Hi, we need a motor to go with our 48 V drives. Most of our web-shop customers build mobile robots: driven wheels, lifts, small conveyors. They want a compact brushless servo motor that bolts on and runs. Plan for 12,000 a year. Ratings are 400 W, 1.27 N m continuous at 3000 rpm and 3.8 N m for 3 s, bolted to an aluminium plate 250 x 250 x 6 mm in 40 °C air. The drive gives 12 A rms continuous and 45 A for 3 s. It wants 2500 lines plus index as differential signals, and commutation signals, all from a 5 V supply. No brake. Wheels creep a lot, so it has to turn smoothly at low speed.

It has to fit existing gearboxes: 60 mm square flange, 50 h7 pilot going into a recess 4 mm deep, four M5 screws on a 70 mm circle. The shaft is 14 h6, ends 30 mm from the mounting face, and takes a 5 mm DIN 6885 key and an M5 screw in its end. It carries 245 N sideways at the middle of that length and 98 N along it, either way, for 10,000 hours at 3000 rpm. Behind the mounting face there's 110 mm. Seen from the front, everything stays within 75 mm wide and 100 mm high, without the customer's mating plugs. Keep it under 1.5 kg, and IP54 with the cables fitted.

Returns are what worry me. These travel as single parcels, so after a 1 m drop in its carton the motor must still turn freely and hold its encoder zero. Cables get torn, so customers must be able to change one without opening the motor, and they mustn't be able to mix up power and signals. People also stall these things until they burn, so the drive needs to know how hot the winding is.

---

**What the brief fixes**

The frame, pilot, holes and shaft end are given. Free are the 110 mm behind the face and the room round the frame. The sizing cases are 1.27 N m continuous, 3.8 N m for 3 s, 245 N at mid-shaft with 98 N along it, and a parcel drop.

**1. Rotor inside, winding against the housing**

An outer rotor has a larger gap radius, but its winding sits on a central hub. About 60 W of copper heat would have to leave through that hub. I put the winding outside, shrunk into an aluminium housing that is clamped to the flange.

The stack is 55 mm across, 30 mm in the bore and 42 mm long. Rated torque needs a shear stress of 1.27/(2π × 0.0146² × 0.042) = 23 kPa at the rotor's surface.

**2. Twelve teeth, eight poles, one coil per tooth**

A four-pole distributed winding would need end turns of about 31 mm instead of 10 mm. The extra copper eats up its better winding factor, and the crossing ends take length. Single-tooth coils can be needle-wound in place.

- Each coil has 63 turns of 0.53 mm wire. The four coils of a phase are in parallel, the phases in star.
- Resistance: 63 × 0.105 m × 0.0172/0.221 = 0.51 ohm a coil, so 0.26 ohm between leads at 20 °C.
- I estimate 0.121 N m/A warm: 1.27/0.121 = 10.5 A, or 10.8 A with drag. At peak the iron saturates and I expect about 37 A.
- 48 V gives 48/√2 = 34 V rms, and rated torque at 3000 rpm needs about 27 V. With 82 turns it would need 35 V. With 50 turns it would draw 13.6 A, over the drive's 12 A.

**3. Quiet creep from two offset magnet rows**

Twelve slots and eight poles cog every 15°. Two magnet rows turned 7.5° apart cancel the main part of that. The magnets are thickest in the middle, for a near-sinusoidal field.

Each 3.5 g magnet pulls outward with about 10 N at the 4500 rpm no-load speed. That puts roughly 4 MPa in the 0.15 mm glass banding. The air gap over the banding is 0.4 mm.

**4. The front bearing takes the thrust**

The bearing centres lie 9 and 73.5 mm behind the mounting face. The 245 N load gives 245 × 88.5/64.5 = 336 N at the front and 91 N at the rear.

- Front: a 6202, held both ways by shoulders and circlips. A push of 98 N would overcome the 67 N wave washer, so a spring alone can't locate the shaft. In a drop at 100 g the 0.32 kg rotor pushes with about 310 N.
- Rear: a 6200 that slides in the shield under the wave washer. Frame and shaft grow apart by about 0.05 mm when hot.
- Life: with 98 + 67 N of thrust the front bearing's equivalent load is about 485 N. (7800/485)³ million turns is about 23,000 h at 3000 rpm.
- The C45 shaft sees about 18 MPa in bending at the front bearing.

**5. An encoder meant to survive the parcel**

A 2500-line glass disc of 28 mm has lines 35 µm apart, so one speck or a small shift spoils it. I use a 6 mm magnet on the shaft's end, facing an angle sensor on a board. The gap from magnet to board is 2.5 mm, about 1.4 mm over the sensor. A plastic seat centres the board and slows the shield's heat. In the closed cap, on a frame near 95 °C, the board's temperature must still be worked out: its JST GH plug is rated to 85 °C. Zero is set electronically.

**6. Sockets, and where they fit**

A torn fixed cable would mean opening the motor. Power goes through an M23 socket (30 A continuous) and signals through a 12-pole M12, so neither plug fits the other. An M23 looking backward from the cap would bring the length to 98.5 + 22 = 120.5 mm. It therefore sits on a base under the housing and looks sideways. The M12 sits under the encoder cap.

**7. No loose leads inside the housing**

Joining 24 coil ends by hand, 12,000 times a year, invites faults. They are wrapped on 24 pins, and one circuit-board ring with four heavy copper layers joins them. Three copper terminals pass from the ring through a window in the housing to short 1.5 mm² leads in the socket base. A Pt1000 sensor in the same carrier touches a coil, and its wires end in the power socket.

**8. Keeping water out**

Each of the three spigots has a 1 mm O-ring squeezed by 20%. The power socket has its own, and a gasket lies under its base. A lip seal runs on a hardened, ground track. It ends flush with the 3 mm pilot, which leaves 1 mm of the 4 mm recess free.

**How the pieces are made**

- Flange, shield, cap, socket base: die-cast A380 with draft and cored rooms; seats, faces and holes are machined, and flange and shield are milled bright all round.
- Housing: extruded 6063-T6. The corner channels for the mounting screws run its full length, so the profile includes them.
- Stator and rotor sheets: 0.35 mm M270-35A, 1.44 million of each a year, from progressive dies.
- Insulators and terminal carrier: moulded PA6-GF30. Encoder seat: moulded PBT-GF30.
- Shaft: turned, milled, hardened under the seal, ground. Balance rings and magnet holder: turned brass.
- Phase terminals: stamped copper. Slot liners, gasket and label: die-cut. Connection ring and encoder board: FR4 circuit boards.
- Bought: bearings, seal, O-rings, circlips, magnets, wire, sockets, sensor, pins, screws.

**Assembly and service**

1. Bond the stator stack, fit liners, insulators and pins, then wind, solder and varnish.
2. Weld the leads to the terminals and build up the socket base on the bench.
3. Fit the key pin, heat the housing to 150 °C and drop in the stator. Screw on gasket and base, lay in the connection ring and solder it from the open front.
4. Build, band, magnetise and balance the rotor, and press on its rear bearing.
5. Fit the front bearing and its circlip in the flange, and set the wound housing on it.
6. Lower the rotor from behind in a guide, since the 30 mm rear bearing can't pass the 30 mm stator bore. A sleeve through the seal's bore backs the front inner ring. Fit the front circlip.
7. Fit magnet holder, wave washer and shield, tighten the four M3 x 70 tie screws, then press in the seal.
8. Fit seat and board and plug in the twelve wires. Their slack lets the cap stand off while zero is set. Close the cap and stick on the label.

Four screws open the encoder for service. The power base stays soldered to the winding, so a broken power socket is a factory repair.

**Check against the brief**

- 1.27 N m at 3000 rpm on the plate: to be tested. I expect a winding near 116 °C, with insulation good for 130 °C, the limit of its PET slot liners.
- 3.8 N m for 3 s: to be tested from a cool winding, missed from a hot one. 3 × 37² × 0.177 = 730 W warm the 156 g of copper by 12 K a second, from 116 to about 150 °C. It needs insulation for that and a higher cut-off, or the buyer's leave to start peaks only below 95 °C. 37 A exceeds the socket's continuous rating for those 3 s, so its maker must confirm them.
- Drive limits of 12 and 45 A: 10.8 and 37 A estimated, to be tested.
- 2500 lines, index, commutation, 5 V: wired for, but the sensor chip and line drivers aren't in the model yet; accuracy to be tested.
- No brake: met, none is fitted. Without current the motor lets a lift's load fall, so its label and data sheet must release it for lifts only where the lift has a power-off brake of its own. That wording is still to be written, and the buyer must still be asked whether the lifts have one.
- Smooth creep: to be tested.
- Flange, pilot and shaft interfaces: met, except for the shaft next to the face. The pilot is 3 mm high, since 2 mm less the 0.3 mm chamfer would centre over only 1.7 mm. The shaft starts to thicken toward the seal's track 4.5 mm ahead of the mounting face, so a hub has 25.5 mm of the 14 h6 length. The thickening starts 0.5 mm beyond the recess's floor: the buyer must say where the gearboxes' hubs begin.
- Shaft loads for 10,000 h: to be tested. The bearings' fatigue life is about 23,000 h, but their grease near 95 °C and the seal's lip may wear out sooner; both lives must first be worked out from the makers' data.
- 110 mm behind the face: met, 98.5 mm.
- 75 x 100 mm: met, 68 x 87.4 mm.
- 1.5 kg: met by estimate, 1.35 kg; to be weighed.
- IP54: to be tested. The base screws' holes break into the housing's bore, and only threadlocker seals them.
- 1 m drop: to be tested in the final carton.
- Cable change and no mix-up: met.
- Winding temperature: provided, but on one coil only. At a stall another phase can be hotter: one that rests at the crest of its current takes twice its rated heat. The drive's current-time limit must therefore be set to 10.8/√2 = 7.6 A at standstill, if the buyer confirms that it can be; that still holds 0.92 N m. From 116 °C a full peak there reaches 130 °C in about 0.6 s, so the limit must act sooner. How long a peak may last there before the limit acts is to be tested.
- 12,000 a year: the processes suit it; not costed.

design.py (build123d, millimetres) builds the pieces and their assembly, and ends with product, the parts list, where each made piece names the folder of its shop programs. Its other words: bodies: what moves as one, the first standing still; joins: how the copies of a body hold; joints: a tree, each at 0 in the pose drawn; flexible: thin and springy; cables: drawn only; order: each copy with the way it comes from, and how far; show: about six seconds of the product at work; stands: false if it is held, hung or bolted down; mounted: what a wall, door or bench holds; in_place: wound, tied or threaded where it sits; carries: the load of its use; yearly: how many are made in a year; spec: the ratings, loads, sizes and flows of such a product; drives: what moves each axis; tools: tool points with their payload. Part 1 of 2:

FILE: design.py
"""Brushless servo motor, 60 mm frame, 400 W, 48 V, with a 2500-line magnetic encoder.

In the pieces z runs along the shaft toward the encoder and +y is the label's side.
A name that ends in _AT is a distance from the mounting face.
"""
import math

from build123d import *


# Frame
FRAME = 60
MOUNT_CIRCLE, MOUNT_HOLE, MOUNT_SINK = 70, 5.5, 6.3  # 60 mm servo flange, for four M5
PILOT_D, PILOT_H = 50, 3  # h7
EAR_T, EAR_R = 6.5, 4
CHANNEL_R, CHANNEL_EDGE_R = 5, 2  # the channels clear the mounting screws
FLANGE_T, HOUSING_L, SHIELD_T = 10.5, 59, 8
TIE_CIRCLE, TIE_ANGLE = 63, 13.5  # tie screws on one side of each diagonal, cap screws on the other
TIE_POCKET_R, TIE_POCKET_DEPTH = 3.2, 3.5
TIE_L, TIE_THREAD = 70, 8
LABEL_L, LABEL_W, LABEL_R, LABEL_T, LABEL_AT = 41, 25, 1.5, 0.15, 41.5
LEAD_IN, EDGE = 0.5, 0.3  # chamfers
STOCK = 0.5  # on the machined faces of die castings
TAP_DRILL = {2: 1.6, 2.5: 2.05, 3: 2.5, 4: 3.3, 5: 4.2, 12: 11}
PITCH = {2: 0.4, 2.5: 0.45, 3: 0.5, 4: 0.7, 5: 0.8, 12: 1}
CLEARANCE = {2: 2.4, 2.5: 2.9, 3: 3.4}
HOUSING_AT = FLANGE_T
SHIELD_AT = HOUSING_AT + HOUSING_L
CAP_AT = SHIELD_AT + SHIELD_T

# Spigots with O-rings, and the dowels that clock them
HOUSING_REGISTER, CAP_REGISTER, SPIGOT_L, SPIGOT_PLAY, REGISTER_DEPTH = 56, 50, 3.5, 0.04, 3.7
CORD, GLAND_DEPTH, GLAND_W, GLAND_FROM = 1, 0.8, 1.4, 1
DOWEL_D, DOWEL_XY, DOWEL_IN, DOWEL_HOLE_DEPTH = 2, (-12.5, 27.5), 3, 4
DOWEL_SLIP = 2.2  # in housing and cap, so that the spigots alone centre

# Bearings: bore, outside, width
FRONT_BEARING, REAR_BEARING = (15, 35, 11), (10, 30, 9)  # 6202 and 6200, shielded, clearance C3
FRONT_BEARING_AT, REAR_BEARING_AT = 3.5, 69
BEARING_GRIP = 0.01  # m5 journals, K7 front seat
BORE_CLIP = dict(groove=37, slot=1.6, thick=1.5, lug=5.4, back=3.4, hole=2.5, gap=6.8)  # DIN 472 35 x 1.5
FRONT_CLIP = dict(groove=14.3, slot=1.1, thick=1, lug=3.6, back=2.2, hole=1.7, gap=3.3)  # DIN 471 15 x 1
REAR_CLIP = dict(groove=9.6, slot=1.1, thick=1, lug=3.3, back=1.8, hole=1.5, gap=2.4)  # DIN 471 10 x 1
WAVE_OD, WAVE_ID, WAVE_T, WAVE_H = 29.6, 24.7, 0.4, 2  # free height 3.2: 67 N as fitted, 53 to 81 over the tolerances
SEAL_OD, SEAL_AT = 30, -3
SEAL_W, SEAL_STOP_D = 5, 28

# Cored insides of flange and shield
ROOM_D, ROOM_DRAFT, CAST_R = 52.6, 2.5, 1
FRONT_BOSS_D, FRONT_BOSS_END, FRONT_FLOOR = 40.5, 17.5, 3.5
REAR_BOSS_D, REAR_BOSS_ROOT_D, REAR_BOSS_PROUD, REAR_FLOOR = 35, 37, 0.5, 6.5
SHIELD_HOLE = 20
SHIELD_END = SHIELD_T + SPIGOT_L
REAR_SEAT_END = REAR_BEARING_AT + REAR_BEARING[2] + WAVE_H - SHIELD_AT

# Encoder cap
CAP_L, CAP_PLATE_T, CAP_D, CAP_EDGE_R = 21, 5.5, 48, 1
CAP_DRAFT, PLATE_DRAFT, ROOT_R = 1.5, 1, 0.6
CAP_WASHER = dict(bore=3.1, outside=5.6, thick=1)  # DIN 7980
CAP_WALL, CAP_SCREW_L = 2, 12
LOBE_W, LOBE_OUT, LOBE_IN, LOBE_R = 19, 29.7, 23.5, 2  # carries the signal socket
SIGNAL_SOCKET_Z, SPOT_FACE_D, SPOT_FACE_OUT = 12.5, 18, 29

# Shaft
SHAFT_D, SHAFT_OUT, SHAFT_CHAMFER = 14, 30, 0.7  # h6
STEP_AT, TRACK_D = -4.5, 14.96  # the seal's track
KEY_W, KEY_DEPTH = 5, 3  # DIN 6885, open at the end; the key comes with the coupling
KEY_L = 22
KEY_ANGLE = 8
END_THREAD, END_SINK = 5, 5.6
END_THREAD_DEPTH, END_DRILL_DEPTH = 10, 13
COLLAR_D, CORE_SEAT_D, SHAFT_END_AT = 19, 15, 80.5
PRESS, STEM_PLAY = 0.03, 0.03  # of the balance rings, and of the magnet holder for its glue
RELIEF_W, RELIEF_DEPTH = 1.1, 0.2  # grinding reliefs
TAB_W, TAB_DEPTH, TAB_PLAY = 3, 1.4, 0.1  # the keyway for the rotor sheets

# Stator
SHEET_T, SHEETS, PACK, STACK_AT = 0.35, 120, 10, 22.5
STACK_L = SHEETS * SHEET_T  # gauged under the press: at most this long, and at most one sheet shorter
STACK_END = STACK_AT + STACK_L
TEETH, STATOR_D, STATOR_BORE, SHRINK_FIT, EXTRUDED_BORE = 12, 55, 30, 0.08, 54
TOOTH_W, TIP_W, TIP_BACK, SLOT_FLOOR, SLOT_R = 3.8, 6, 16, 24.8, 0.3  # back and floor: from the axis, along a tooth
NOTCH_W, NOTCH_DEPTH, NOTCH_ANGLES, KEY_PIN_AT, KEY_PIN_IN = 2.1, 0.8, (30, 150, 270), 30, 0.65
KEY_PIN_D, KEY_PIN_L, KEY_PIN_WALL, KEY_PIN_TAPER, KEY_PIN_SLOT = 2, 4, 0.4, 0.45, 0.24  # spring pin ISO 8752, 2.3 to 2.4 across when free, in a drilled hole H12
PEG_CIRCLE, PEG_D, PEG_L, PEG_HOLE, PEG_ANGLES = 52.2, 1.1, 2.5, 1.3, (90, 210, 330)
INSULATOR_D, INSULATOR_H, SADDLE_H, SADDLE_R, CHEEK_H, MOULD_DRAFT = 53.5, 5.3, 1, 0.5, 3, 1
COIL_WALL_T, COIL_WALL_W, INSULATOR_RING_H = 1, 6, 1.2
GATE_FLAT = 26.1  # from the axis: the rear insulator's gate stands on it, 0.9 clear of the housing
LINER_T, LINER_PROUD, LINER_R, LINER_LIP = 0.2, 0.5, 0.3, 1.4
# Needle winding: the needle, 1.2 wide, enters by the slot's mouth of 1.8 and runs in the lane of COIL_GAP between the finished coils.
# The turns, 0.58 over the enamel, take 16.6 of the 21.7 mm2 beside that lane: 77%
WIRE_D, TURNS, COIL_GAP, COIL_END_PLAY = 0.53, 63, 1.5, 0.05
HALF_SLOT = 180 / TEETH
COIL_IN, COIL_OUT = TIP_BACK + LINER_T + COIL_END_PLAY, SLOT_FLOOR - LINER_T - COIL_END_PLAY

# Coil ends, at the stator's front: each is wrapped on a pin, and the pins carry the connection ring
TERMINAL_RING_D, PIN_BLOCK, REST_W = 54.7, (2.2, 2.5, 3), 2.4  # block: along the tooth, across it, high
TAIL_APART, TAIL_PIN_D, TAIL_PIN_L, TAIL_GRIP, TAIL_WRAPS, TAIL_HOLE, TAIL_PROUD = 5.5, 0.8, 6.5, 0.01, 3, 1.2, 0.6
TAIL_OUT = SLOT_FLOOR + PIN_BLOCK[0] / 2
BOARD_T = 1.6
RING_OD, RING_ID = 55.6, 42
RING_AT = STACK_AT - INSULATOR_H - BOARD_T
TAIL_PIN_AT = RING_AT - TAIL_PROUD

# Lead-through: three copper terminals and the temperature sensor reach in through a window of the housing
TERMINAL_T, TERMINAL_W, TERMINAL_LEG_W, TERMINAL_R, TERMINAL_GRIP = 0.8, 2.8, 1.4, 0.8, 0.04
TERMINAL_PITCH, TERMINAL_OUT, TERMINAL_RISE, TERMINAL_TOP, TERMINAL_HOLE = 5.5, 25.3, 1, 6.2, 1.8  # out: from the axis; top: from the housing's face
WINDOW, WINDOW_R, WINDOW_DEPTH, WINDOW_PLAY = (16, 8.4), 2.2, 4, 0.1
CARRIER_IN, CARRIER_OUT, CARRIER_W, CARRIER_PLAY = 2.1, 2.2, 17.6, 0.2
SENSOR_D, SENSOR_L, SENSOR_BACK, SENSOR_PLAY = 1.6, 8, 1.8, 0.1  # the play takes its glue
LEAD_AT = RING_AT + BOARD_T + TERMINAL_RISE + TERMINAL_T / 2
LEAD_D, LEAD_BEND, SENSOR_BEND = 2.2, 6.7, 3  # 1.5 mm2 in FEP; bend radii

# Rotor
POLES, STAGGER, CORE_D, CORE_BORE, RIB_W, RIB_H = 8, 7.5, 22.9, 15.08, 0.6, 0.5
MAGNET_T, MAGNET_EDGE_T, MAGNET_SPAN, MAGNET_END_PLAY = 3, 1.2, 41.5, 0.1
ROW_L = STACK_L / 2  # each core is gauged to the nearest sheet
ROTOR_D = CORE_D + 2 * MAGNET_T
BAND_T, BAND_LAP = 0.15, 2  # leaves an air gap of 0.4
BALANCE_T, BALANCE_CIRCLE, BALANCE_HOLE, BALANCE_HOLES = 2.5, 23, 3.5, 12

# Encoder
TARGET_D, TARGET_T, TARGET_PLAY = 6, 2.5, 0.05
HOLDER_D, HOLDER_L, STEM_D, STEM_L, STEM_HOLE_DEPTH = 9, 5, 4, 5, 6.5
SEAT_AT = SHIELD_AT + SHIELD_END
SEAT_D, SEAT_T, SEAT_H, SEAT_SPIGOT_L, SEAT_PLAY, POST_D, PIN_POST_D = 41, 1.5, 7, 1.2, 0.15, 5, 3
POST_CIRCLE, POST_ANGLES, PIN_ANGLES, BOARD_SCREW_L, POST_THREAD, POST_DRILL_DEPTH = 35, (90, 210, 330), (30, 150), 12, 4.1, 4.8
PIN_D, PIN_L, PIN_HOLE = 1.4, 2.2, 1.6
SEAT_KEY_XY, SEAT_KEY_D, SEAT_KEY_L, SEAT_KEY_HOLE, SEAT_KEY_DEPTH = (0, -18), 2.5, 3, 2.7, 3.3  # the seat goes in one way only
BOARD_D, BOARD_FLAT = 41, 13
BOARD_BACK_AT = SEAT_AT + SEAT_H + BOARD_T
WAYS, WAY_PITCH, HEADER, HEADER_Y = 12, 1.25, (18.25, 4.1, 4.25), -3  # JST GH, side entry; its mouth looks up
PLUG, PLUG_IN, PLUG_Z, PLUG_KEY_X, SIGNAL_WIRE_D = (15.4, 5.7, 2.6), 3.2, 2, 5, 0.8
FOLD_Y, FOLD_R, FOLD_LOW = 10, 2.5, 0.9  # the wires fold back over the header: the slack lets the cap stand 40 off

# Signal socket under the cap
SOCKET_THREAD, SOCKET_HEX, SOCKET_HEX_T, SOCKET_H, SOCKET_TAIL, SOCKET_CUP = 12, 15, 3, 12, 5, 2  # M12 x 1, IEC 61076-2
SOCKET_MOUTH, SOCKET_PIN_TOP, SIGNAL_PIN_CIRCLES, SIGNAL_PIN_D = 8.6, 10.5, (6.3, 2.4), 0.8

# Power socket, M23 x 1 with a flange of 25 and holes 19.8 apart
POWER_D, POWER_H, POWER_MOUTH, POWER_FLANGE, POWER_FLANGE_T, POWER_FLANGE_R, POWER_HOLES, POWER_HOLE = 23, 22, 20, 25, 2.5, 3, 19.8, 2.7
INSERT_D, INSERT_TOP, INSERT_TAIL, CONTACT_TOP, CONTACT_TAIL = 17, 9, 2, 19, 3
POWER_PIN_CIRCLE, POWER_PIN_D, POWER_PIN_ANGLES = 10.6, 2, (90, 30, 330, 270)  # V, U, W, earth
SENSE_PIN_CIRCLE, SENSE_PIN_D, SENSE_PIN_ANGLES = 11.6, 1, (195, 225, 135, 165)  # the sensor's two, and two spare
POWER_RING_D, POWER_CORD, POWER_GLAND_W, POWER_GLAND_DEPTH = 19, 1.5, 2, 1.15
POWER_SCREW_L, POWER_THREAD, POWER_DRILL_DEPTH = 6, 4.3, 5.3

# Socket base under the housing: a duct from the window to a tower, whose socket looks to the far side
POWER_SOCKET_AT, BASE_FROM_AT, BASE_TO_AT, BASE_W, BASE_T, BASE_R = 42, 11, 69, 24, 2.5, 2.5
DUCT_FROM_AT, DUCT_W, DUCT_H, DUCT_ROOM_W, BASE_WALL, BASE_EDGE_R = 13, 19.6, 20, 16, 2, 1
TOWER_W, TOWER_H, TOWER_BACK, TOWER_FACE, TOWER_STOCK, TOWER_HOLE = 26, 26, -5, 16, 1, 18.2
BASE_SCREW_X, BASE_SCREW_L, BASE_SCREW_ATS, BASE_EAR_W, BASE_HOLE_DEPTH = 12.5, 8, (26, 62), 6.5, 7.5  # the holes end on the stack
GASKET_T, GASKET_FITTED, GASKET_WEB = 1.5, 1.2, 3.1
FOOT_D, FOOT_HOLE = 4.8, 5.2  # four bare feet set the gasket's squeeze, and earth the housing
EARTH_AT, EARTH_PAD_D, EARTH_PAD_H, EARTH_SCREW_L, EARTH_THREAD, EARTH_DRILL_DEPTH, EARTH_DIMPLE = 61, 8.5, 5, 8, 7.5, 9, 3.5
EARTH_WASHER = dict(bore=4.1, outside=7.6, thick=0.9)  # DIN 127 B
TAG_RING, TAG_HOLE, TAG_T, TAG_REACH, TAG_BARREL_L, TAG_BORE = 8, 4.3, 0.8, 12, 5, 2.3  # DIN 46234 4-2.5
AXIS_HEIGHT = FRAME / 2 + GASKET_FITTED + TOWER_H

ON_FLOOR = (Align.CENTER, Align.CENTER, Align.MIN)


def polar(radius, angle):
    return radius * math.cos(math.radians(angle)), radius * math.sin(math.radians(angle))


def turned(point, angle):
    return polar(math.hypot(*point), math.degrees(math.atan2(point[1], point[0])) + angle)


def slope(angle):
    return math.tan(math.radians(angle))


DIAGONALS = (45, 135, 225, 315)
MOUNT_XY = [polar(MOUNT_CIRCLE / 2, a) for a in DIAGONALS]
TIE_XY = [polar(TIE_CIRCLE / 2, a + TIE_ANGLE) for a in DIAGONALS]
CAP_SCREW_XY = [polar(TIE_CIRCLE / 2, a - TIE_ANGLE) for a in DIAGONALS]
PEG_XY = [polar(PEG_CIRCLE / 2, a) for a in PEG_ANGLES]
POST_XY = [polar(POST_CIRCLE / 2, a) for a in POST_ANGLES]
PIN_XY = [polar(POST_CIRCLE / 2, a) for a in PIN_ANGLES]
TOOTH_ANGLES = [2 * HALF_SLOT * k for k in range(TEETH)]
TAIL_XY = [[turned((TAIL_OUT, side * TAIL_APART / 2), a) for side in (-1, 1)] for a in TOOTH_ANGLES]
TERMINAL_XS = [k * TERMINAL_PITCH for k in (1, 0, -1)]  # V, U, W
BASE_SCREW_XY = [(side * BASE_SCREW_X, at - POWER_SOCKET_AT) for at in BASE_SCREW_ATS for side in (-1, 1)]
POWER_SCREW_XY = [turned((POWER_HOLES / 2, POWER_HOLES / 2), a) for a in (0, 90, 180, 270)]
POWER_PIN_XY = [polar(POWER_PIN_CIRCLE / 2, a) for a in POWER_PIN_ANGLES]
SENSE_PIN_XY = [polar(SENSE_PIN_CIRCLE / 2, a) for a in SENSE_PIN_ANGLES]
SIGNAL_PIN_XY = [polar(SIGNAL_PIN_CIRCLES[0] / 2, 110 + 40 * k) for k in range(9)] + [polar(SIGNAL_PIN_CIRCLES[1] / 2, 90 + 120 * k) for k in range(3)]
CHANNEL = MOUNT_XY[0][0] - CHANNEL_R  # from the middle to a channel's wall

# Outlines as (x, y, corner radius)
FRAME_CORNERS = [(*turned((x, y), a), r) for a in (0, 90, 180, 270)
                 for x, y, r in ((FRAME / 2, CHANNEL, CHANNEL_EDGE_R), (CHANNEL, CHANNEL, CHANNEL_R), (CHANNEL, FRAME / 2, CHANNEL_EDGE_R))]
EAR_CORNERS = [(*turned((FRAME / 2, FRAME / 2), a), EAR_R) for a in (0, 90, 180, 270)]
SLOT_SIDE = [(*turned((u, v), -HALF_SLOT), r) for u, v, r in (
    (STATOR_BORE / 2 - 2, TIP_W / 2, 0), (TIP_BACK, TIP_W / 2, SLOT_R), (TIP_BACK, TOOTH_W / 2, SLOT_R), (SLOT_FLOOR, TOOTH_W / 2, SLOT_R))]
SLOT_APEX = SLOT_FLOOR / math.cos(math.radians(HALF_SLOT))
SLOT_CORNERS = [*SLOT_SIDE, (SLOT_APEX, 0, SLOT_R), *[(x, -y, r) for x, y, r in reversed(SLOT_SIDE)]]


def outline(corners, plane=Plane.XY):
    """A face through (x, y) corners; a third number rounds that corner."""
    with BuildSketch(plane) as face:
        with BuildLine():
            Polyline(*[corner[:2] for corner in corners], close=True)
        make_face()
        for x, y, *radius in corners:
            if radius and radius[0]:
                fillet(face.vertices().sort_by_distance((x, y, 0))[0], radius[0])
    return face.sketch


def half_section(corners):
    """The half section of a round feature, through (radius, z) corners."""
    return outline(corners, Plane.XZ)


def spigot(register, root, way):
    """The outside of a spigot with its O-ring groove, from the root to the tip."""
    r, floor = (register - SPIGOT_PLAY) / 2, register / 2 - GLAND_DEPTH
    steps = [(r, 0), (r, GLAND_FROM), (floor, GLAND_FROM), (floor, GLAND_FROM + GLAND_W), (r, GLAND_FROM + GLAND_W), (r, SPIGOT_L - EDGE), (r - EDGE, SPIGOT_L)]
    return [(radius, root + way * z) for radius, z in steps]


def register(d, face, way):
    """The inside of the bore that takes a spigot, from the mouth to the floor."""
    return [(d / 2 + LEAD_IN, face), (d / 2, face + way * LEAD_IN), (d / 2, face + way * REGISTER_DEPTH)]


def drilled(d, depth, face, way):
    """The section of a blind hole that ends in the drill's point."""
    return [(0, face), (d / 2, face), (d / 2, face + way * depth), (0, face + way * (depth + 0.3 * d))]


def underside(z=0):
    """The frame's lower face: its normal points outward and its y along the shaft."""
    return Plane((0, -FRAME / 2, z), x_dir=(1, 0, 0), z_dir=(0, -1, 0))


# ---------------------------------------------------------------- frame

def flange_room(top):
    """The cored ring between bearing boss and spigot, up to z = top."""
    lean = slope(ROOM_DRAFT)
    boss = lambda z: FRONT_BOSS_D / 2 + (FRONT_BOSS_END - z) * lean
    wall = lambda z: ROOM_D / 2 - (FLANGE_T + SPIGOT_L - z) * lean
    return [(boss(top), top), (boss(FRONT_FLOOR), FRONT_FLOOR, CAST_R), (wall(FRONT_FLOOR), FRONT_FLOOR, CAST_R), (wall(top), top)]


def make_front_flange():
    seat, groove = (FRONT_BEARING[1] - BEARING_GRIP) / 2, FRONT_BEARING_AT + FRONT_BEARING[2]
    with BuildPart() as flange:
        extrude(outline(EAR_CORNERS), amount=EAR_T)
        # The edges round the mounting face and behind the ears are broken
        chamfer(flange.edges().filter_by(Plane.XY), EDGE)
        extrude(outline(FRAME_CORNERS, Plane.XY.offset(EAR_T / 2)), amount=FLANGE_T - EAR_T / 2)
        revolve(half_section([(0, -PILOT_H), (PILOT_D / 2 - EDGE, -PILOT_H), (PILOT_D / 2, EDGE - PILOT_H), (PILOT_D / 2, 0), (0, 0)]))
        revolve(half_section([(0, FLANGE_T), *spigot(HOUSING_REGISTER, FLANGE_T, 1), (ROOM_D / 2 - 1, FLANGE_T + SPIGOT_L), (ROOM_D / 2 - 1, FRONT_BOSS_END), (0, FRONT_BOSS_END)]))
        revolve(half_section(flange_room(FRONT_BOSS_END + 1)), mode=Mode.SUBTRACT)
        # Seal bore with its stop, bearing seat and circlip groove
        revolve(half_section([
            (0, -PILOT_H), (SEAL_OD / 2 + EDGE, -PILOT_H), (SEAL_OD / 2, EDGE - PILOT_H), (SEAL_OD / 2, SEAL_AT + SEAL_W),
            (SEAL_STOP_D / 2, SEAL_AT + SEAL_W), (SEAL_STOP_D / 2, FRONT_BEARING_AT - EDGE), (SEAL_OD / 2, FRONT_BEARING_AT - EDGE),
            (SEAL_OD / 2 + EDGE, FRONT_BEARING_AT), (seat, FRONT_BEARING_AT), (seat, groove), (BORE_CLIP["groove"] / 2, groove),
            (BORE_CLIP["groove"] / 2, groove + BORE_CLIP["slot"]), (seat, groove + BORE_CLIP["slot"]),
            (seat, FRONT_BOSS_END - LEAD_IN), (seat + LEAD_IN, FRONT_BOSS_END), (0, FRONT_BOSS_END)]), mode=Mode.SUBTRACT)
        with Locations(-Plane.XY):
            with Locations(*MOUNT_XY):
                CounterSinkHole(MOUNT_HOLE / 2, MOUNT_SINK / 2, counter_sink_angle=90)
        # The tie screws' holes are drilled through and tapped from behind
        with Locations(*[(x, y, FLANGE_T) for x, y in TIE_XY]):
            CounterBoreHole(TAP_DRILL[3] / 2, 3 / 2, TIE_THREAD)
        with Locations((*DOWEL_XY, FLANGE_T)):
            Hole(DOWEL_D / 2, DOWEL_HOLE_DEPTH)
    return flange.part


def housing_bore():
    """From the front: the register runs on round the connection ring, then the stator's seat down to its shoulder."""
    seat, shoulder = STACK_AT - HOUSING_AT, STACK_END - HOUSING_AT
    return [*register(HOUSING_REGISTER, 0, 1)[:2], (HOUSING_REGISTER / 2, seat - 2 * LEAD_IN), (STATOR_D / 2, seat), (STATOR_D / 2, shoulder)]


def make_housing():
    with BuildPart() as housing:
        extrude(outline(FRAME_CORNERS), amount=HOUSING_L)
        with Locations(*TIE_XY):
            Hole(CLEARANCE[3] / 2, HOUSING_L)
        revolve(half_section([
            (0, 0), *housing_bore(), (EXTRUDED_BORE / 2, STACK_END - HOUSING_AT), (EXTRUDED_BORE / 2, HOUSING_L - REGISTER_DEPTH),
            *reversed(register(HOUSING_REGISTER, HOUSING_L, -1)), (0, HOUSING_L)]), mode=Mode.SUBTRACT)
        with Locations((*DOWEL_XY, 0), (*DOWEL_XY, HOUSING_L)):
            Hole(DOWEL_SLIP / 2, DOWEL_HOLE_DEPTH)
        # Under the socket base: the window, the stator's key pin and four M2.5
        with BuildSketch(underside(LEAD_AT - HOUSING_AT)):
            RectangleRounded(*WINDOW, WINDOW_R)
        extrude(amount=-WINDOW_DEPTH, mode=Mode.SUBTRACT)
        with Locations(underside(KEY_PIN_AT - HOUSING_AT)):
            Hole(KEY_PIN_D / 2, FRAME / 4)
        with Locations(underside(POWER_SOCKET_AT - HOUSING_AT)):
            with Locations(*BASE_SCREW_XY):
                Hole(2.5 / 2, BASE_HOLE_DEPTH)
    return housing.part


def shield_room(front):
    """The cored ring between bearing boss and spigot, from z = front."""
    boss = lambda z: REAR_BOSS_D / 2 + (z + REAR_BOSS_PROUD) * (REAR_BOSS_ROOT_D - REAR_BOSS_D) / 2 / (REAR_FLOOR + REAR_BOSS_PROUD)
    wall = lambda z: ROOM_D / 2 - (SPIGOT_L + z) * slope(ROOM_DRAFT)
    return [(boss(front), front), (wall(front), front), (wall(REAR_FLOOR), REAR_FLOOR, CAST_R), (boss(REAR_FLOOR), REAR_FLOOR, CAST_R)]


def make_rear_shield():
    seat, (x, y) = REAR_BEARING[1] / 2, TIE_XY[0]
    pocket = [(x - TIE_POCKET_R, y - TIE_POCKET_R, TIE_POCKET_R), (FRAME / 2, y - TIE_POCKET_R, 0), (FRAME / 2, FRAME, 0), (x - TIE_POCKET_R, FRAME, 0)]
    with BuildPart() as shield:
        extrude(outline(FRAME_CORNERS), amount=SHIELD_T)
        revolve(half_section([(0, 0), *spigot(HOUSING_REGISTER, 0, -1), (ROOM_D / 2 - 1, -SPIGOT_L), (ROOM_D / 2 - 1, -REAR_BOSS_PROUD), (0, -REAR_BOSS_PROUD)]))
        revolve(half_section([(0, SHIELD_T), *spigot(CAP_REGISTER, SHIELD_T, 1), (0, SHIELD_END)]))
        revolve(half_section(shield_room(-SPIGOT_L - 1)), mode=Mode.SUBTRACT)
        # Sliding bearing seat, the wave washer's floor, and the hole that centres the encoder seat
        revolve(half_section([
            (0, -REAR_BOSS_PROUD), (seat + LEAD_IN, -REAR_BOSS_PROUD), (seat, LEAD_IN - REAR_BOSS_PROUD), (seat, REAR_SEAT_END),
            (SHIELD_HOLE / 2, REAR_SEAT_END), (SHIELD_HOLE / 2, SHIELD_END - EDGE), (SHIELD_HOLE / 2 + EDGE, SHIELD_END), (0, SHIELD_END)]), mode=Mode.SUBTRACT)
        # The tie screws' heads lie in open pockets, under the cap's plate
        for angle in (0, 90, 180, 270):
            extrude(outline([(*turned((u, v), angle), r) for u, v, r in pocket], Plane.XY.offset(SHIELD_T - TIE_POCKET_DEPTH)), amount=TIE_POCKET_DEPTH, mode=Mode.SUBTRACT)
        for places, d in ((TIE_XY, CLEARANCE[3]), (CAP_SCREW_XY, 3), ([DOWEL_XY], DOWEL_D)):
            with Locations(*places):
                Hole(d / 2, SHIELD_END)
        with Locations(*[(x, y, SHIELD_END) for x, y in POST_XY]):
            CounterBoreHole(TAP_DRILL[2] / 2, 2 / 2, POST_THREAD, POST_DRILL_DEPTH)
        with Locations((*SEAT_KEY_XY, SHIELD_END)):
            Hole(SEAT_KEY_HOLE / 2, SEAT_KEY_DEPTH)
    return shield.part


def cap_casting():
    """The cap's shell before it is bored and drilled."""
    lean, rise, depth = slope(CAP_DRAFT), CAP_L - CAP_PLATE_T, CAP_L - CAP_WALL
    mouth = CAP_D / 2 - CAP_WALL + CAP_PLATE_T * lean
    with BuildPart() as shell:
        with BuildSketch():
            add(outline(FRAME_CORNERS))
        extrude(amount=CAP_PLATE_T)
        draft(shell.faces().filter_by(Plane.XY, reverse=True), Plane.XY, PLATE_DRAFT)
        revolve(half_section([(0, CAP_PLATE_T), (CAP_D / 2, CAP_PLATE_T), (CAP_D / 2 - rise * lean, CAP_L), (0, CAP_L)]))
        with BuildSketch(Plane.XY.offset(CAP_PLATE_T)):
            RectangleRounded(LOBE_W, LOBE_OUT, LOBE_R, align=(Align.CENTER, Align.MAX))
        extrude(amount=rise, taper=CAP_DRAFT)
        fillet(shell.edges().filter_by(Edge.is_interior), ROOT_R)
        fillet(shell.faces().sort_by(Axis.Z)[-1].edges(), CAP_EDGE_R)
        revolve(half_section([(0, 0), (mouth, 0), (mouth - depth * lean, depth, CAST_R), (0, depth)]), mode=Mode.SUBTRACT)
        with BuildSketch():
            RectangleRounded(LOBE_W - 2 * CAP_WALL, LOBE_IN, LOBE_R, align=(Align.CENTER, Align.MAX))
        extrude(amount=depth, taper=CAP_DRAFT, mode=Mode.SUBTRACT)
    return shell.part


def make_encoder_cap():
    with BuildPart() as cap:
        add(cap_casting())
        revolve(half_section([(0, 0), *register(CAP_REGISTER, 0, 1), (0, REGISTER_DEPTH)]), mode=Mode.SUBTRACT)
        with Locations(*CAP_SCREW_XY):
            Hole(CLEARANCE[3] / 2, CAP_L)
        with Locations(DOWEL_XY):
            Hole(DOWEL_SLIP / 2, DOWEL_HOLE_DEPTH)
        # Spot face and M12 x 1 for the signal socket
        with Locations(underside(SIGNAL_SOCKET_Z)):
            CounterBoreHole(SOCKET_THREAD / 2, SPOT_FACE_D / 2, FRAME / 2 - SPOT_FACE_OUT, FRAME / 6)
    return cap.part


def make_label():
    with BuildPart() as label:
        with BuildSketch():
            RectangleRounded(LABEL_W, LABEL_L, LABEL_R)
        extrude(amount=LABEL_T)
    return label.part


# ---------------------------------------------------------------- power outlet
# In these pieces z points away from the housing's lower face, and y along the shaft

SOCKET_FACE = Plane((TOWER_FACE, 0, TOWER_H / 2), x_dir=(0, 1, 0), z_dir=(1, 0, 0))
WINDOW_XY, EARTH_XY = (0, LEAD_AT - POWER_SOCKET_AT), (0, EARTH_AT - POWER_SOCKET_AT)


def patch(left, right, from_at, to_at, radius, z=0):
    """A rounded rectangle of the socket base, between two distances from the mounting face."""
    return outline([(x, at - POWER_SOCKET_AT, radius) for x, at in ((left, from_at), (right, from_at), (right, to_at), (left, to_at))], Plane.XY.offset(z))


def base_casting():
    """The socket base before the socket's hole is cored and it is machined."""
    front, rear = POWER_SOCKET_AT - TOWER_W / 2, POWER_SOCKET_AT + TOWER_W / 2
    duct, room, pad = DUCT_W / 2, DUCT_ROOM_W / 2, EARTH_PAD_D / 2
    with BuildPart() as base:
        extrude(patch(-duct, duct, DUCT_FROM_AT, BASE_TO_AT - LEAD_IN, BASE_R), amount=DUCT_H, taper=CAP_DRAFT)
        fillet(base.faces().sort_by(Axis.Z)[-1].edges(), BASE_EDGE_R)
        extrude(patch(TOWER_BACK, TOWER_FACE + TOWER_STOCK, front, rear, 2 * BASE_EDGE_R), amount=TOWER_H, taper=CAP_DRAFT)
        fillet(base.faces().sort_by(Axis.Z)[-1].edges(), BASE_EDGE_R)
        fillet(base.edges().filter_by(Edge.is_interior), ROOT_R)
        extrude(patch(-BASE_W / 2, BASE_W / 2, BASE_FROM_AT, BASE_TO_AT, BASE_R), amount=BASE_T, taper=CAP_DRAFT)
        fillet(base.edges().filter_by(Edge.is_interior), CAST_R / 2)
        with BuildSketch():
            with Locations(*[(0, at - POWER_SOCKET_AT) for at in BASE_SCREW_ATS]):
                SlotCenterToCenter(2 * BASE_SCREW_X, BASE_EAR_W)
        extrude(amount=BASE_T, taper=CAP_DRAFT)
        for floor, high in ((patch(-room, room, DUCT_FROM_AT + BASE_WALL, BASE_TO_AT - BASE_WALL, 2 * CAST_R), DUCT_H),
                            (patch(TOWER_BACK + BASE_WALL, room, front + BASE_WALL, rear - BASE_WALL, 2 * CAST_R), TOWER_H)):
            with BuildPart(mode=Mode.SUBTRACT) as core:
                extrude(floor, amount=high - BASE_WALL, taper=ROOM_DRAFT)
                fillet(core.faces().sort_by(Axis.Z)[-1].edges(), ROOT_R)
        # The pocket that holds the terminal carrier down
        with BuildSketch():
            with Locations(WINDOW_XY):
                RectangleRounded(CARRIER_W + CARRIER_PLAY, WINDOW[1] - WINDOW_PLAY + CARRIER_PLAY, WINDOW_R)
        extrude(amount=CARRIER_OUT - GASKET_FITTED, mode=Mode.SUBTRACT)
        # The earth boss hangs from the roof, is tied to the rear wall, and is cored from outside
        rise = DUCT_H - BASE_WALL / 2 - EARTH_PAD_H + STOCK
        with Locations((*EARTH_XY, EARTH_PAD_H - STOCK)):
            Cone(pad, pad + rise * slope(CAP_DRAFT), rise, align=ON_FLOOR)
        extrude(patch(-BASE_WALL, BASE_WALL, EARTH_AT, BASE_TO_AT - BASE_WALL + 0.3, CAST_R, DUCT_H - BASE_WALL), amount=EARTH_PAD_H + 1 - DUCT_H + BASE_WALL, taper=CAP_DRAFT)
        revolve(half_section([(0, DUCT_H), (pad - BASE_WALL / 2, DUCT_H), (pad - BASE_WALL, DUCT_H - EARTH_DIMPLE, CAST_R), (0, DUCT_H - EARTH_DIMPLE)]).moved(Pos(EARTH_XY)),
                Axis((*EARTH_XY, 0), (0, 0, 1)), mode=Mode.SUBTRACT)
        with BuildSketch():
            with Locations(*BASE_SCREW_XY):
                Circle(FOOT_D / 2)
        extrude(amount=-GASKET_FITTED, taper=2 * CAP_DRAFT)
    return base.part


def socket_hole(beyond=0):
    """The tapered hole behind the power socket, which runs on beyond its face."""
    depth = TOWER_FACE - DUCT_ROOM_W / 2 + BASE_WALL
    return SOCKET_FACE.offset(-depth) * Solid.make_cone(TOWER_HOLE / 2 - depth * slope(ROOM_DRAFT), TOWER_HOLE / 2 + beyond * slope(ROOM_DRAFT), depth + beyond)


def make_socket_base():
    with BuildPart() as base:
        add(base_casting())
        split(bisect_by=SOCKET_FACE, keep=Keep.BOTTOM)
        add(socket_hole(), mode=Mode.SUBTRACT)
        with Locations(SOCKET_FACE):
            with Locations(*POWER_SCREW_XY):
                CounterBoreHole(TAP_DRILL[2.5] / 2, 2.5 / 2, POWER_THREAD, POWER_DRILL_DEPTH)
        with Locations(*BASE_SCREW_XY):
            Hole(CLEARANCE[2.5] / 2, BASE_T + 1)
        # The earth pad is faced bright and tapped M4
        with Locations((*EARTH_XY, 0)):
            Cylinder(EARTH_PAD_D / 2 + LEAD_IN, EARTH_PAD_H, align=ON_FLOOR, mode=Mode.SUBTRACT)
        with Locations(-Plane.XY.offset(EARTH_PAD_H)):
            with Locations((EARTH_XY[0], -EARTH_XY[1])):
                CounterBoreHole(TAP_DRILL[4] / 2, 4 / 2, EARTH_THREAD, EARTH_DRILL_DEPTH)
    return base.part


def make_lead_gasket():
    """A frame under the socket base, on the housing alone; the base's feet stand in its notches."""
    inside = BASE_SCREW_X - FOOT_HOLE / 2 - GASKET_WEB
    with BuildPart() as gasket:
        with BuildSketch() as frame:
            add(patch(-BASE_W / 2, BASE_W / 2, BASE_FROM_AT, BASE_TO_AT, BASE_R))
            add(patch(-inside, inside, LEAD_AT, BASE_TO_AT - GASKET_WEB, CAST_R), mode=Mode.SUBTRACT)
            with Locations(WINDOW_XY):
                RectangleRounded(CARRIER_W + CARRIER_PLAY, WINDOW[1] - WINDOW_PLAY + CARRIER_PLAY, WINDOW_R, mode=Mode.SUBTRACT)
            with Locations(*BASE_SCREW_XY):
                Circle(FOOT_HOLE / 2, mode=Mode.SUBTRACT)
        extrude(amount=GASKET_T)
    return gasket.part


def make_terminal_carrier():
    """Its plug fits the window; its head lies between the housing and the socket base."""
    plug = [size - WINDOW_PLAY for size in WINDOW]
    with BuildPart() as carrier:
        with BuildSketch():
            RectangleRounded(*plug, WINDOW_R)
        extrude(amount=-CARRIER_IN)
        with BuildSketch():
            RectangleRounded(CARRIER_W, plug[1], WINDOW_R)
        extrude(amount=CARRIER_OUT)
        chamfer(carrier.faces().sort_by(Axis.Z)[0].edges() + carrier.faces().sort_by(Axis.Z)[-1].edges(), EDGE)
        with Locations(*[(x, 0) for x in TERMINAL_XS]):
            Box(TERMINAL_W - TERMINAL_GRIP, TERMINAL_T, FRAME, mode=Mode.SUBTRACT)
        with Locations((0, SENSOR_BACK)):
            Hole((SENSOR_D + SENSOR_PLAY) / 2)
    return carrier.part


def terminal_blank(tip):
    """The phase terminal's outline, as (across, along, radius), down to the leg's tip."""
    r, wide, leg = TERMINAL_T / 2, TERMINAL_W / 2, TERMINAL_LEG_W / 2
    side = [(leg, tip, r), (leg, -CARRIER_IN - r, r), (wide, -CARRIER_IN + r, r), (wide, TERMINAL_TOP, r)]
    return [*side, *[(-x, y, r) for x, y, r in reversed(side)]]


def make_phase_terminal():
    """The lead is welded to its blade; its leg stands in the connection ring, beside the coils' pins."""
    half, leg, tip = TERMINAL_T / 2, TERMINAL_OUT - FRAME / 2, TAIL_PIN_AT - LEAD_AT
    with BuildPart() as terminal:
        extrude(outline([(half, TERMINAL_TOP), (-half, TERMINAL_TOP), (-half, leg + half, TERMINAL_R), (tip, leg + half), (tip, leg - half),
                         (half, leg - half, TERMINAL_R + TERMINAL_T)], Plane.YZ), amount=TERMINAL_W, both=True)
        extrude(outline(terminal_blank(2 * leg), Plane.XZ), amount=FRAME, both=True, mode=Mode.INTERSECT)
        fillet(terminal.edges().filter_by(Axis.Z).group_by(Axis.Y)[0], half)
    return terminal.part


# ---------------------------------------------------------------- stator

def make_stator_sheet():
    slot, rim = outline(SLOT_CORNERS), (STATOR_D + SHRINK_FIT) / 2
    with BuildPart() as sheet:
        with BuildSketch():
            Circle(rim)
            Circle(STATOR_BORE / 2, mode=Mode.SUBTRACT)
            with PolarLocations(0, TEETH, HALF_SLOT):
                add(slot, mode=Mode.SUBTRACT)
            # Three notches: the lowest takes the key pin, and the packs of sheets are stacked turned in thirds
            with PolarLocations(rim, len(NOTCH_ANGLES), NOTCH_ANGLES[0]):
                RectangleRounded(2 * NOTCH_DEPTH, NOTCH_W, SLOT_R / 2, mode=Mode.SUBTRACT)
            with Locations(*PEG_XY):
                Circle(PEG_HOLE / 2, mode=Mode.SUBTRACT)
        extrude(amount=SHEET_T)
    return sheet.part


def insulator_frame(d, high):
    """What both end insulators have: a ring, on each tooth a saddle for the wire and a cheek that keeps it out of the bore, and pegs for the stack."""
    saddle = [(-TOOTH_W / 2, 0), (TOOTH_W / 2, 0), (TOOTH_W / 2, SADDLE_H, SADDLE_R), (-TOOTH_W / 2, SADDLE_H, SADDLE_R)]
    cheek = [(-TIP_W / 2, 0), (TIP_W / 2, 0), (TIP_W / 2, CHEEK_H, SADDLE_R), (-TIP_W / 2, CHEEK_H, SADDLE_R)]
    with BuildPart() as frame:
        with BuildSketch():
            Circle(d / 2)
            RegularPolygon(SLOT_FLOOR, TEETH, major_radius=False, rotation=HALF_SLOT, mode=Mode.SUBTRACT)
        extrude(amount=high)
        for angle in TOOTH_ANGLES:
            across = Plane((*polar(TIP_BACK, angle), 0), x_dir=(*polar(1, angle + 90), 0), z_dir=(*polar(1, angle), 0))
            extrude(outline(saddle, across), amount=PEG_CIRCLE / 2 - TIP_BACK)
            extrude(outline(cheek, across), amount=STATOR_BORE / 2 - TIP_BACK)
        with Locations(*[(x, y, -PEG_L) for x, y in PEG_XY]):
            Cylinder(PEG_D / 2, PEG_L, align=ON_FLOOR)
        chamfer(frame.edges().group_by(Axis.Z)[0], EDGE)
    return frame.part


def make_end_insulator():
    """The rear one: a wall behind each coil, and a flat on the rim that keeps the gate's vestige off the housing."""
    with BuildPart() as insulator:
        add(insulator_frame(INSULATOR_D, INSULATOR_RING_H))
        with BuildSketch(Plane.XY.offset(INSULATOR_RING_H)):
            with PolarLocations(SLOT_FLOOR + COIL_WALL_T / 2, TEETH):
                Rectangle(COIL_WALL_T, COIL_WALL_W)
        extrude(amount=INSULATOR_H - INSULATOR_RING_H, taper=MOULD_DRAFT)
        split(bisect_by=Plane.YZ.offset(GATE_FLAT), keep=Keep.BOTTOM)
    return insulator.part


def make_terminal_insulator():
    """The front one: two blocks for pins behind each coil, and between them a rest for the connection ring.
    The three teeth that can come to lie at the window have no rest."""
    deep, wide, high = PIN_BLOCK
    with BuildPart() as insulator:
        add(insulator_frame(TERMINAL_RING_D, SADDLE_H))
        with BuildSketch(Plane.XY.offset(SADDLE_H)):
            with PolarLocations(TAIL_OUT, TEETH):
                with GridLocations(0, TAIL_APART, 1, 2):
                    Rectangle(deep, wide)
        extrude(amount=high - SADDLE_H)
        for angle in (a for a in TOOTH_ANGLES if a not in NOTCH_ANGLES):
            with Locations(Rot(0, 0, angle) * Pos(TAIL_OUT, 0, SADDLE_H)):
                Box(deep, TAIL_APART, high - SADDLE_H, align=ON_FLOOR)
                Box(deep, REST_W, INSULATOR_H - SADDLE_H, align=ON_FLOOR)
        # These pegs enter the ring before the pins do
        with Locations(*[(x, y, INSULATOR_H) for x, y in PEG_XY]):
            Cylinder(PEG_D / 2, PEG_L, align=ON_FLOOR)
        chamfer(insulator.edges().group_by(Axis.Z)[-1], EDGE)
        with Locations(*[(x, y, high) for pair in TAIL_XY for x, y in pair]):
            Hole((TAIL_PIN_D - TAIL_GRIP) / 2, high - (STACK_AT - TAIL_PIN_AT - TAIL_PIN_L))
    return insulator.part


def liner_corners(inset):
    """The liner's way round the slot, inset from the iron: lip, flank, floor, flank, lip."""
    r = LINER_R + LINER_T - inset
    side = [(*turned((u, v), -HALF_SLOT), radius) for u, v, radius in (
        (TIP_BACK + inset, TOOTH_W / 2 + LINER_LIP, 0), (TIP_BACK + inset, TOOTH_W / 2 + inset, r), (SLOT_FLOOR - inset, TOOTH_W / 2 + inset, r))]
    return [*side, (SLOT_APEX * (1 - inset / SLOT_FLOOR), 0, r), *[(x, -y, radius) for x, y, radius in reversed(side)]]


def make_slot_liner():
    with BuildPart() as liner:
        extrude(outline(liner_corners(0) + liner_corners(LINER_T)[::-1]), amount=STACK_L + 2 * LINER_PROUD, dir=(0, 0, 1))
    return liner.part


def make_coil():
    """z = 0 is the stack's middle. The turns on the tooth along +x are one bundle, which grows with the slot"""
    width, length = TOOTH_W + 2 * LINER_T, STACK_L + 2 * SADDLE_H
    build, block = COIL_OUT * slope(HALF_SLOT) - (width + COIL_GAP) / 2, -STACK_L / 2 - PIN_BLOCK[2]
    with BuildPart() as coil:
        with BuildSketch(Plane.YZ.offset(COIL_OUT)):
            RectangleRounded(width + 2 * build, length + 2 * build, SADDLE_R + build)
        extrude(amount=COIL_OUT - COIL_IN, dir=(-1, 0, 0), taper=HALF_SLOT)
        with BuildSketch(Plane.YZ):
            RectangleRounded(width, length, SADDLE_R)
        extrude(amount=SLOT_FLOOR, mode=Mode.SUBTRACT)
        chamfer([edge for face in coil.faces().filter_by(Plane.YZ) for edge in face.inner_wires()[0].edges()], LINER_T)
        # The needle wraps the start and the finish on their pins, where they are dip-soldered
        for x, y in TAIL_XY[0]:
            with Locations((x, y, block)):
                Cylinder(TAIL_PIN_D / 2 + WIRE_D, TAIL_WRAPS * WIRE_D, align=(Align.CENTER, Align.CENTER, Align.MAX))
            with Locations(Plane((COIL_OUT - WIRE_D, y, block - WIRE_D), z_dir=(1, 0, 0))):
                Cylinder(WIRE_D / 2, x - COIL_OUT + WIRE_D, align=ON_FLOOR)
        with Locations(*TAIL_XY[0]):
            Hole(TAIL_PIN_D / 2)
    return coil.part


def make_connection_ring():
    with BuildPart() as ring:
        with BuildSketch():
            Circle(RING_OD / 2)
            Circle(RING_ID / 2, mode=Mode.SUBTRACT)
            with Locations(*PEG_XY):
                Circle(PEG_HOLE / 2, mode=Mode.SUBTRACT)
            with Locations(*[place for pair in TAIL_XY for place in pair]):
                Circle(TAIL_HOLE / 2, mode=Mode.SUBTRACT)
            with Locations(*[(x, -TERMINAL_OUT) for x in TERMINAL_XS]):
                Circle(TERMINAL_HOLE / 2, mode=Mode.SUBTRACT)
        extrude(amount=BOARD_T)
    return ring.part


# ---------------------------------------------------------------- rotor

JOURNAL_D, REAR_JOURNAL_D, ROTOR_SEAT_D = FRONT_BEARING[0] + BEARING_GRIP, REAR_BEARING[0] + BEARING_GRIP, CORE_SEAT_D + PRESS
COLLAR_FROM, COLLAR_TO = FRONT_BEARING_AT + FRONT_BEARING[2], STACK_AT - BALANCE_T
FRONT_GROOVE_AT, REAR_GROOVE_AT = FRONT_BEARING_AT - FRONT_CLIP["slot"], REAR_BEARING_AT + REAR_BEARING[2]
# Grooves as (from, floor diameter, width): for the two circlips, then the grinding reliefs
SHAFT_GROOVES = [(FRONT_GROOVE_AT, FRONT_CLIP["groove"], FRONT_CLIP["slot"]), (REAR_GROOVE_AT, REAR_CLIP["groove"], REAR_CLIP["slot"]),
                 (COLLAR_FROM - RELIEF_W, FRONT_BEARING[0] - 2 * RELIEF_DEPTH, RELIEF_W), (COLLAR_TO, CORE_SEAT_D - 2 * RELIEF_DEPTH, RELIEF_W),
                 (REAR_BEARING_AT, REAR_BEARING[0] - 2 * RELIEF_DEPTH, RELIEF_W)]


def make_shaft():
    """z = 0 lies in the mounting face; both keyways look along +x."""
    with BuildPart() as shaft:
        revolve(half_section([
            (0, -SHAFT_OUT), (SHAFT_D / 2 - SHAFT_CHAMFER, -SHAFT_OUT), (SHAFT_D / 2, SHAFT_CHAMFER - SHAFT_OUT), (SHAFT_D / 2, STEP_AT),
            (TRACK_D / 2, STEP_AT + 2 * LEAD_IN), (TRACK_D / 2, FRONT_BEARING_AT), (JOURNAL_D / 2, FRONT_BEARING_AT), (JOURNAL_D / 2, COLLAR_FROM),
            (COLLAR_D / 2, COLLAR_FROM), (COLLAR_D / 2, COLLAR_TO), (ROTOR_SEAT_D / 2, COLLAR_TO), (ROTOR_SEAT_D / 2, REAR_BEARING_AT - LEAD_IN),
            (ROTOR_SEAT_D / 2 - LEAD_IN, REAR_BEARING_AT), (REAR_JOURNAL_D / 2, REAR_BEARING_AT), (REAR_JOURNAL_D / 2, SHAFT_END_AT - LEAD_IN),
            (REAR_JOURNAL_D / 2 - LEAD_IN, SHAFT_END_AT), (0, SHAFT_END_AT)]))
        for z, d, width in SHAFT_GROOVES:
            revolve(half_section([(d / 2, z), (COLLAR_D, z), (COLLAR_D, z + width), (d / 2, z + width)]), mode=Mode.SUBTRACT)
        # M5 in the output end, and the reamed hole for the magnet holder; both mouths are 60 degree centres
        revolve(half_section(drilled(TAP_DRILL[END_THREAD], END_DRILL_DEPTH, -SHAFT_OUT, 1)), mode=Mode.SUBTRACT)
        with Locations(-Plane.XY.offset(-SHAFT_OUT)):
            CounterSinkHole(END_THREAD / 2, END_SINK / 2, END_THREAD_DEPTH, 60)
        revolve(half_section(drilled(STEM_D, STEM_HOLE_DEPTH, SHAFT_END_AT, -1)), mode=Mode.SUBTRACT)
        with Locations((0, 0, SHAFT_END_AT)):
            CounterSinkHole(STEM_D / 2, STEM_D / 2 + LEAD_IN, STEM_L, 60)
        for floor, width, end, way in ((SHAFT_D / 2 - KEY_DEPTH, KEY_W, KEY_L - SHAFT_OUT, -1), (CORE_SEAT_D / 2 - TAB_DEPTH, TAB_W, STACK_AT - TAB_W / 2, 1)):
            with BuildSketch(Plane.YZ.offset(floor)):
                with Locations((0, end + way * FRAME / 2)):
                    SlotOverall(FRAME, width, rotation=90)
            extrude(amount=KEY_DEPTH, mode=Mode.SUBTRACT)
    return shaft.part


def make_rotor_sheet():
    """The key tab looks along +x, half the stagger off a pole: the second stack is turned over."""
    with BuildPart() as sheet:
        with BuildSketch():
            Circle(CORE_D / 2)
            with PolarLocations(CORE_D / 2, POLES, STAGGER / 2 + 180 / POLES):
                RectangleRounded(2 * RIB_H, RIB_W, SHEET_T / 2)
            Circle(CORE_BORE / 2, mode=Mode.SUBTRACT)
            with Locations((CORE_SEAT_D / 2, 0)):
                RectangleRounded(2 * (TAB_DEPTH - RELIEF_DEPTH), TAB_W - TAB_PLAY, SLOT_R)
        extrude(amount=SHEET_T)
    return sheet.part


def make_rotor_magnet():
    """Thickest in the middle, for a near-sinusoidal field."""
    foot, edge = ([polar(r, side * MAGNET_SPAN / 2) for side in (-1, 1)] for r in (CORE_D / 2, CORE_D / 2 + MAGNET_EDGE_T))
    with BuildPart() as magnet:
        with BuildSketch():
            with BuildLine():
                ThreePointArc(edge[0], (ROTOR_D / 2, 0), edge[1])
                Line(edge[1], foot[1])
                ThreePointArc(foot[1], (CORE_D / 2, 0), foot[0])
                Line(foot[0], edge[0])
            make_face()
        extrude(amount=ROW_L - 2 * MAGNET_END_PLAY)
    return magnet.part


def make_banding():
    with BuildPart() as band:
        Cylinder(ROTOR_D / 2 + BAND_T, STACK_L + 2 * BAND_LAP, align=ON_FLOOR)
        Hole(ROTOR_D / 2)
    return band.part

def make_balance_ring():
    """The holes take balancing putty."""
    bore = CORE_SEAT_D / 2
    with BuildPart() as ring:
        revolve(half_section([(bore + EDGE, 0), (ROTOR_D / 2, 0), (ROTOR_D / 2, BALANCE_T - EDGE), (ROTOR_D / 2 - EDGE, BALANCE_T), (bore, BALANCE_T), (bore, EDGE)]))
        with PolarLocations(BALANCE_CIRCLE / 2, BALANCE_HOLES):
            Hole(BALANCE_HOLE / 2)
    return ring.part


def make_magnet_holder():
    """z = 0 seats on the shaft's end; brass keeps the magnet's field off the steel."""
    stem, pocket = (STEM_D - STEM_PLAY) / 2, (TARGET_D + TARGET_PLAY) / 2
    with BuildPart() as holder:
        revolve(half_section([
            (0, -STEM_L), (stem - EDGE, -STEM_L), (stem, EDGE - STEM_L), (stem, 0), (HOLDER_D / 2, 0), (HOLDER_D / 2, HOLDER_L - EDGE),
            (HOLDER_D / 2 - EDGE, HOLDER_L), (pocket + EDGE, HOLDER_L), (pocket, HOLDER_L - EDGE), (pocket, HOLDER_L - TARGET_T), (0, HOLDER_L - TARGET_T)]))
    return holder.part


# ---------------------------------------------------------------- encoder

def make_encoder_seat():
    """Centres the board on the shaft and keeps the shield's heat from it."""
    hub = (SHIELD_HOLE - SEAT_PLAY) / 2
    with BuildPart() as seat:
        revolve(half_section([(hub - SEAT_T, -SEAT_SPIGOT_L), (hub - EDGE, -SEAT_SPIGOT_L), (hub, EDGE - SEAT_SPIGOT_L), (hub, 0), (SEAT_D / 2, 0), (SEAT_D / 2, SEAT_T), (hub - SEAT_T, SEAT_T)]))
        for places, d in ((POST_XY, POST_D), (PIN_XY, PIN_POST_D)):
            with Locations(*places):
                Cone(d / 2 + SEAT_H * slope(MOULD_DRAFT), d / 2, SEAT_H, align=ON_FLOOR)
        with Locations(*[(x, y, SEAT_H) for x, y in PIN_XY]):
            Cylinder(PIN_D / 2, PIN_L, align=ON_FLOOR)
        with Locations((*SEAT_KEY_XY, -SEAT_KEY_L)):
            Cylinder(SEAT_KEY_D / 2, SEAT_KEY_L, align=ON_FLOOR)
        chamfer(seat.edges().group_by(Axis.Z)[0] + seat.edges().group_by(Axis.Z)[-1], EDGE)
        with Locations(*POST_XY):
            Cone(CLEARANCE[2] / 2 + SEAT_H * slope(MOULD_DRAFT), CLEARANCE[2] / 2, SEAT_H, align=ON_FLOOR, mode=Mode.SUBTRACT)
    return seat.part


def make_encoder_board():
    """The sensor stands in the middle of the top side, which faces the magnet."""
    with BuildPart() as board:
        with BuildSketch():
            Circle(BOARD_D / 2)
            with Locations((0, -BOARD_FLAT)):
                Rectangle(BOARD_D, BOARD_D, align=(Align.CENTER, Align.MAX), mode=Mode.SUBTRACT)
            with Locations(*POST_XY):
                Circle(CLEARANCE[2] / 2, mode=Mode.SUBTRACT)
            with Locations(*PIN_XY):
                Circle(PIN_HOLE / 2, mode=Mode.SUBTRACT)
        extrude(amount=BOARD_T)
    return board.part


def make_header():
    """Its mouth lies at y = 0 and looks toward -y; the side groove keys the plug."""
    with BuildPart() as header:
        Box(*HEADER, align=(Align.CENTER, Align.MIN, Align.MIN))
        with Locations((0, 0, PLUG_Z)):
            Box(PLUG[0], 2 * PLUG_IN, PLUG[2], mode=Mode.SUBTRACT)
        with Locations((PLUG_KEY_X, 0, PLUG_Z + PLUG[2] / 2)):
            Box(1.1, 2 * PLUG_IN, 1.1, mode=Mode.SUBTRACT)
    return header.part


def make_plug():
    with BuildPart() as plug:
        with Locations((0, PLUG_IN - PLUG[1] / 2, PLUG_Z)):
            Box(*PLUG)
            with Locations((PLUG_KEY_X, 0, PLUG[2] / 2)):
                Box(1, PLUG[1], 1)
    return plug.part


# ---------------------------------------------------------------- standard parts

def make_socket_shell():
    """M12 panel socket with pins; the hexagon seats on z = 0."""
    r = SOCKET_THREAD / 2
    with BuildPart() as shell:
        revolve(half_section([(0, -SOCKET_TAIL), (r - LEAD_IN, -SOCKET_TAIL), (r, LEAD_IN - SOCKET_TAIL), (r, SOCKET_H - LEAD_IN), (r - LEAD_IN, SOCKET_H), (0, SOCKET_H)]))
        with BuildSketch() as hexagon:
            RegularPolygon(SOCKET_HEX / 2, 6, major_radius=False)
            fillet(hexagon.vertices(), 2)
        extrude(amount=SOCKET_HEX_T)
        Hole(SOCKET_MOUTH / 2)
    return shell.part


def make_socket_insert(pins, d):
    with BuildPart() as insert:
        with Locations((0, 0, -SOCKET_TAIL)):
            Cylinder(SOCKET_MOUTH / 2, SOCKET_TAIL + SOCKET_HEX_T, align=ON_FLOOR)
        with BuildSketch():  # the coding key
            with Locations((0, SOCKET_MOUTH / 2)):
                Circle(0.6)
            Circle(SOCKET_MOUTH / 2, mode=Mode.INTERSECT)
        extrude(amount=SOCKET_H - LEAD_IN)
        with Locations(*pins):
            Hole(d / 2)
    return insert.part


def make_socket_pins(pins, d):
    with BuildPart() as contacts:
        with Locations(*[(x, y, -SOCKET_TAIL - SOCKET_CUP) for x, y in pins]):
            Cylinder(d / 2, SOCKET_TAIL + SOCKET_CUP + SOCKET_PIN_TOP, align=ON_FLOOR)
    return contacts.part


def make_power_shell():
    """M23 flange socket; its back lies on z = 0, with a groove for the O-ring."""
    r, gland = POWER_D / 2, (POWER_RING_D + POWER_CORD) / 2
    with BuildPart() as shell:
        with BuildSketch():
            RectangleRounded(POWER_FLANGE, POWER_FLANGE, POWER_FLANGE_R)
            with Locations(*POWER_SCREW_XY):
                Circle(POWER_HOLE / 2, mode=Mode.SUBTRACT)
        extrude(amount=POWER_FLANGE_T)
        revolve(half_section([(0, 0), (r, 0), (r, POWER_H - LEAD_IN), (r - LEAD_IN, POWER_H), (0, POWER_H)]))
        with Locations((0, 0, POWER_H)):
            CounterBoreHole(INSERT_D / 2, POWER_MOUTH / 2, POWER_H - INSERT_TOP)
        with BuildSketch():
            Circle(gland + POWER_GLAND_W / 2)
            Circle(gland - POWER_GLAND_W / 2, mode=Mode.SUBTRACT)
        extrude(amount=POWER_GLAND_DEPTH, mode=Mode.SUBTRACT)
        with Locations((-POWER_MOUTH / 2, 0, INSERT_TOP)):  # the coding key
            Box(2, 2, CONTACT_TOP - INSERT_TOP + 2, align=ON_FLOOR)
    return shell.part


def make_power_insert():
    with BuildPart() as insert:
        with Locations((0, 0, -INSERT_TAIL)):
            Cylinder(INSERT_D / 2, INSERT_TAIL + INSERT_TOP, align=ON_FLOOR)
        for places, d in ((POWER_PIN_XY, POWER_PIN_D), (SENSE_PIN_XY, SENSE_PIN_D)):
            with Locations(*places):
                Hole(d / 2)
    return insert.part


def make_power_pins():
    """Crimped on their leads, they latch in the insert from behind."""
    with BuildPart() as contacts:
        for places, d in ((POWER_PIN_XY, POWER_PIN_D), (SENSE_PIN_XY, SENSE_PIN_D)):
            with Locations(*[(x, y, -CONTACT_TAIL) for x, y in places]):
                Cylinder(d / 2, CONTACT_TAIL + CONTACT_TOP, align=ON_FLOOR)
    return contacts.part


def make_inner_ring(bore, outside, width):
    with BuildPart() as ring:
        Cylinder(bore / 2 + 0.16 * (outside - bore), width, align=ON_FLOOR)
        Hole(bore / 2)
        with Locations((0, 0, width / 2)):  # the raceway
            Torus((bore + outside) / 4, 0.13 * (outside - bore) + 0.01, mode=Mode.SUBTRACT)
    return ring.part
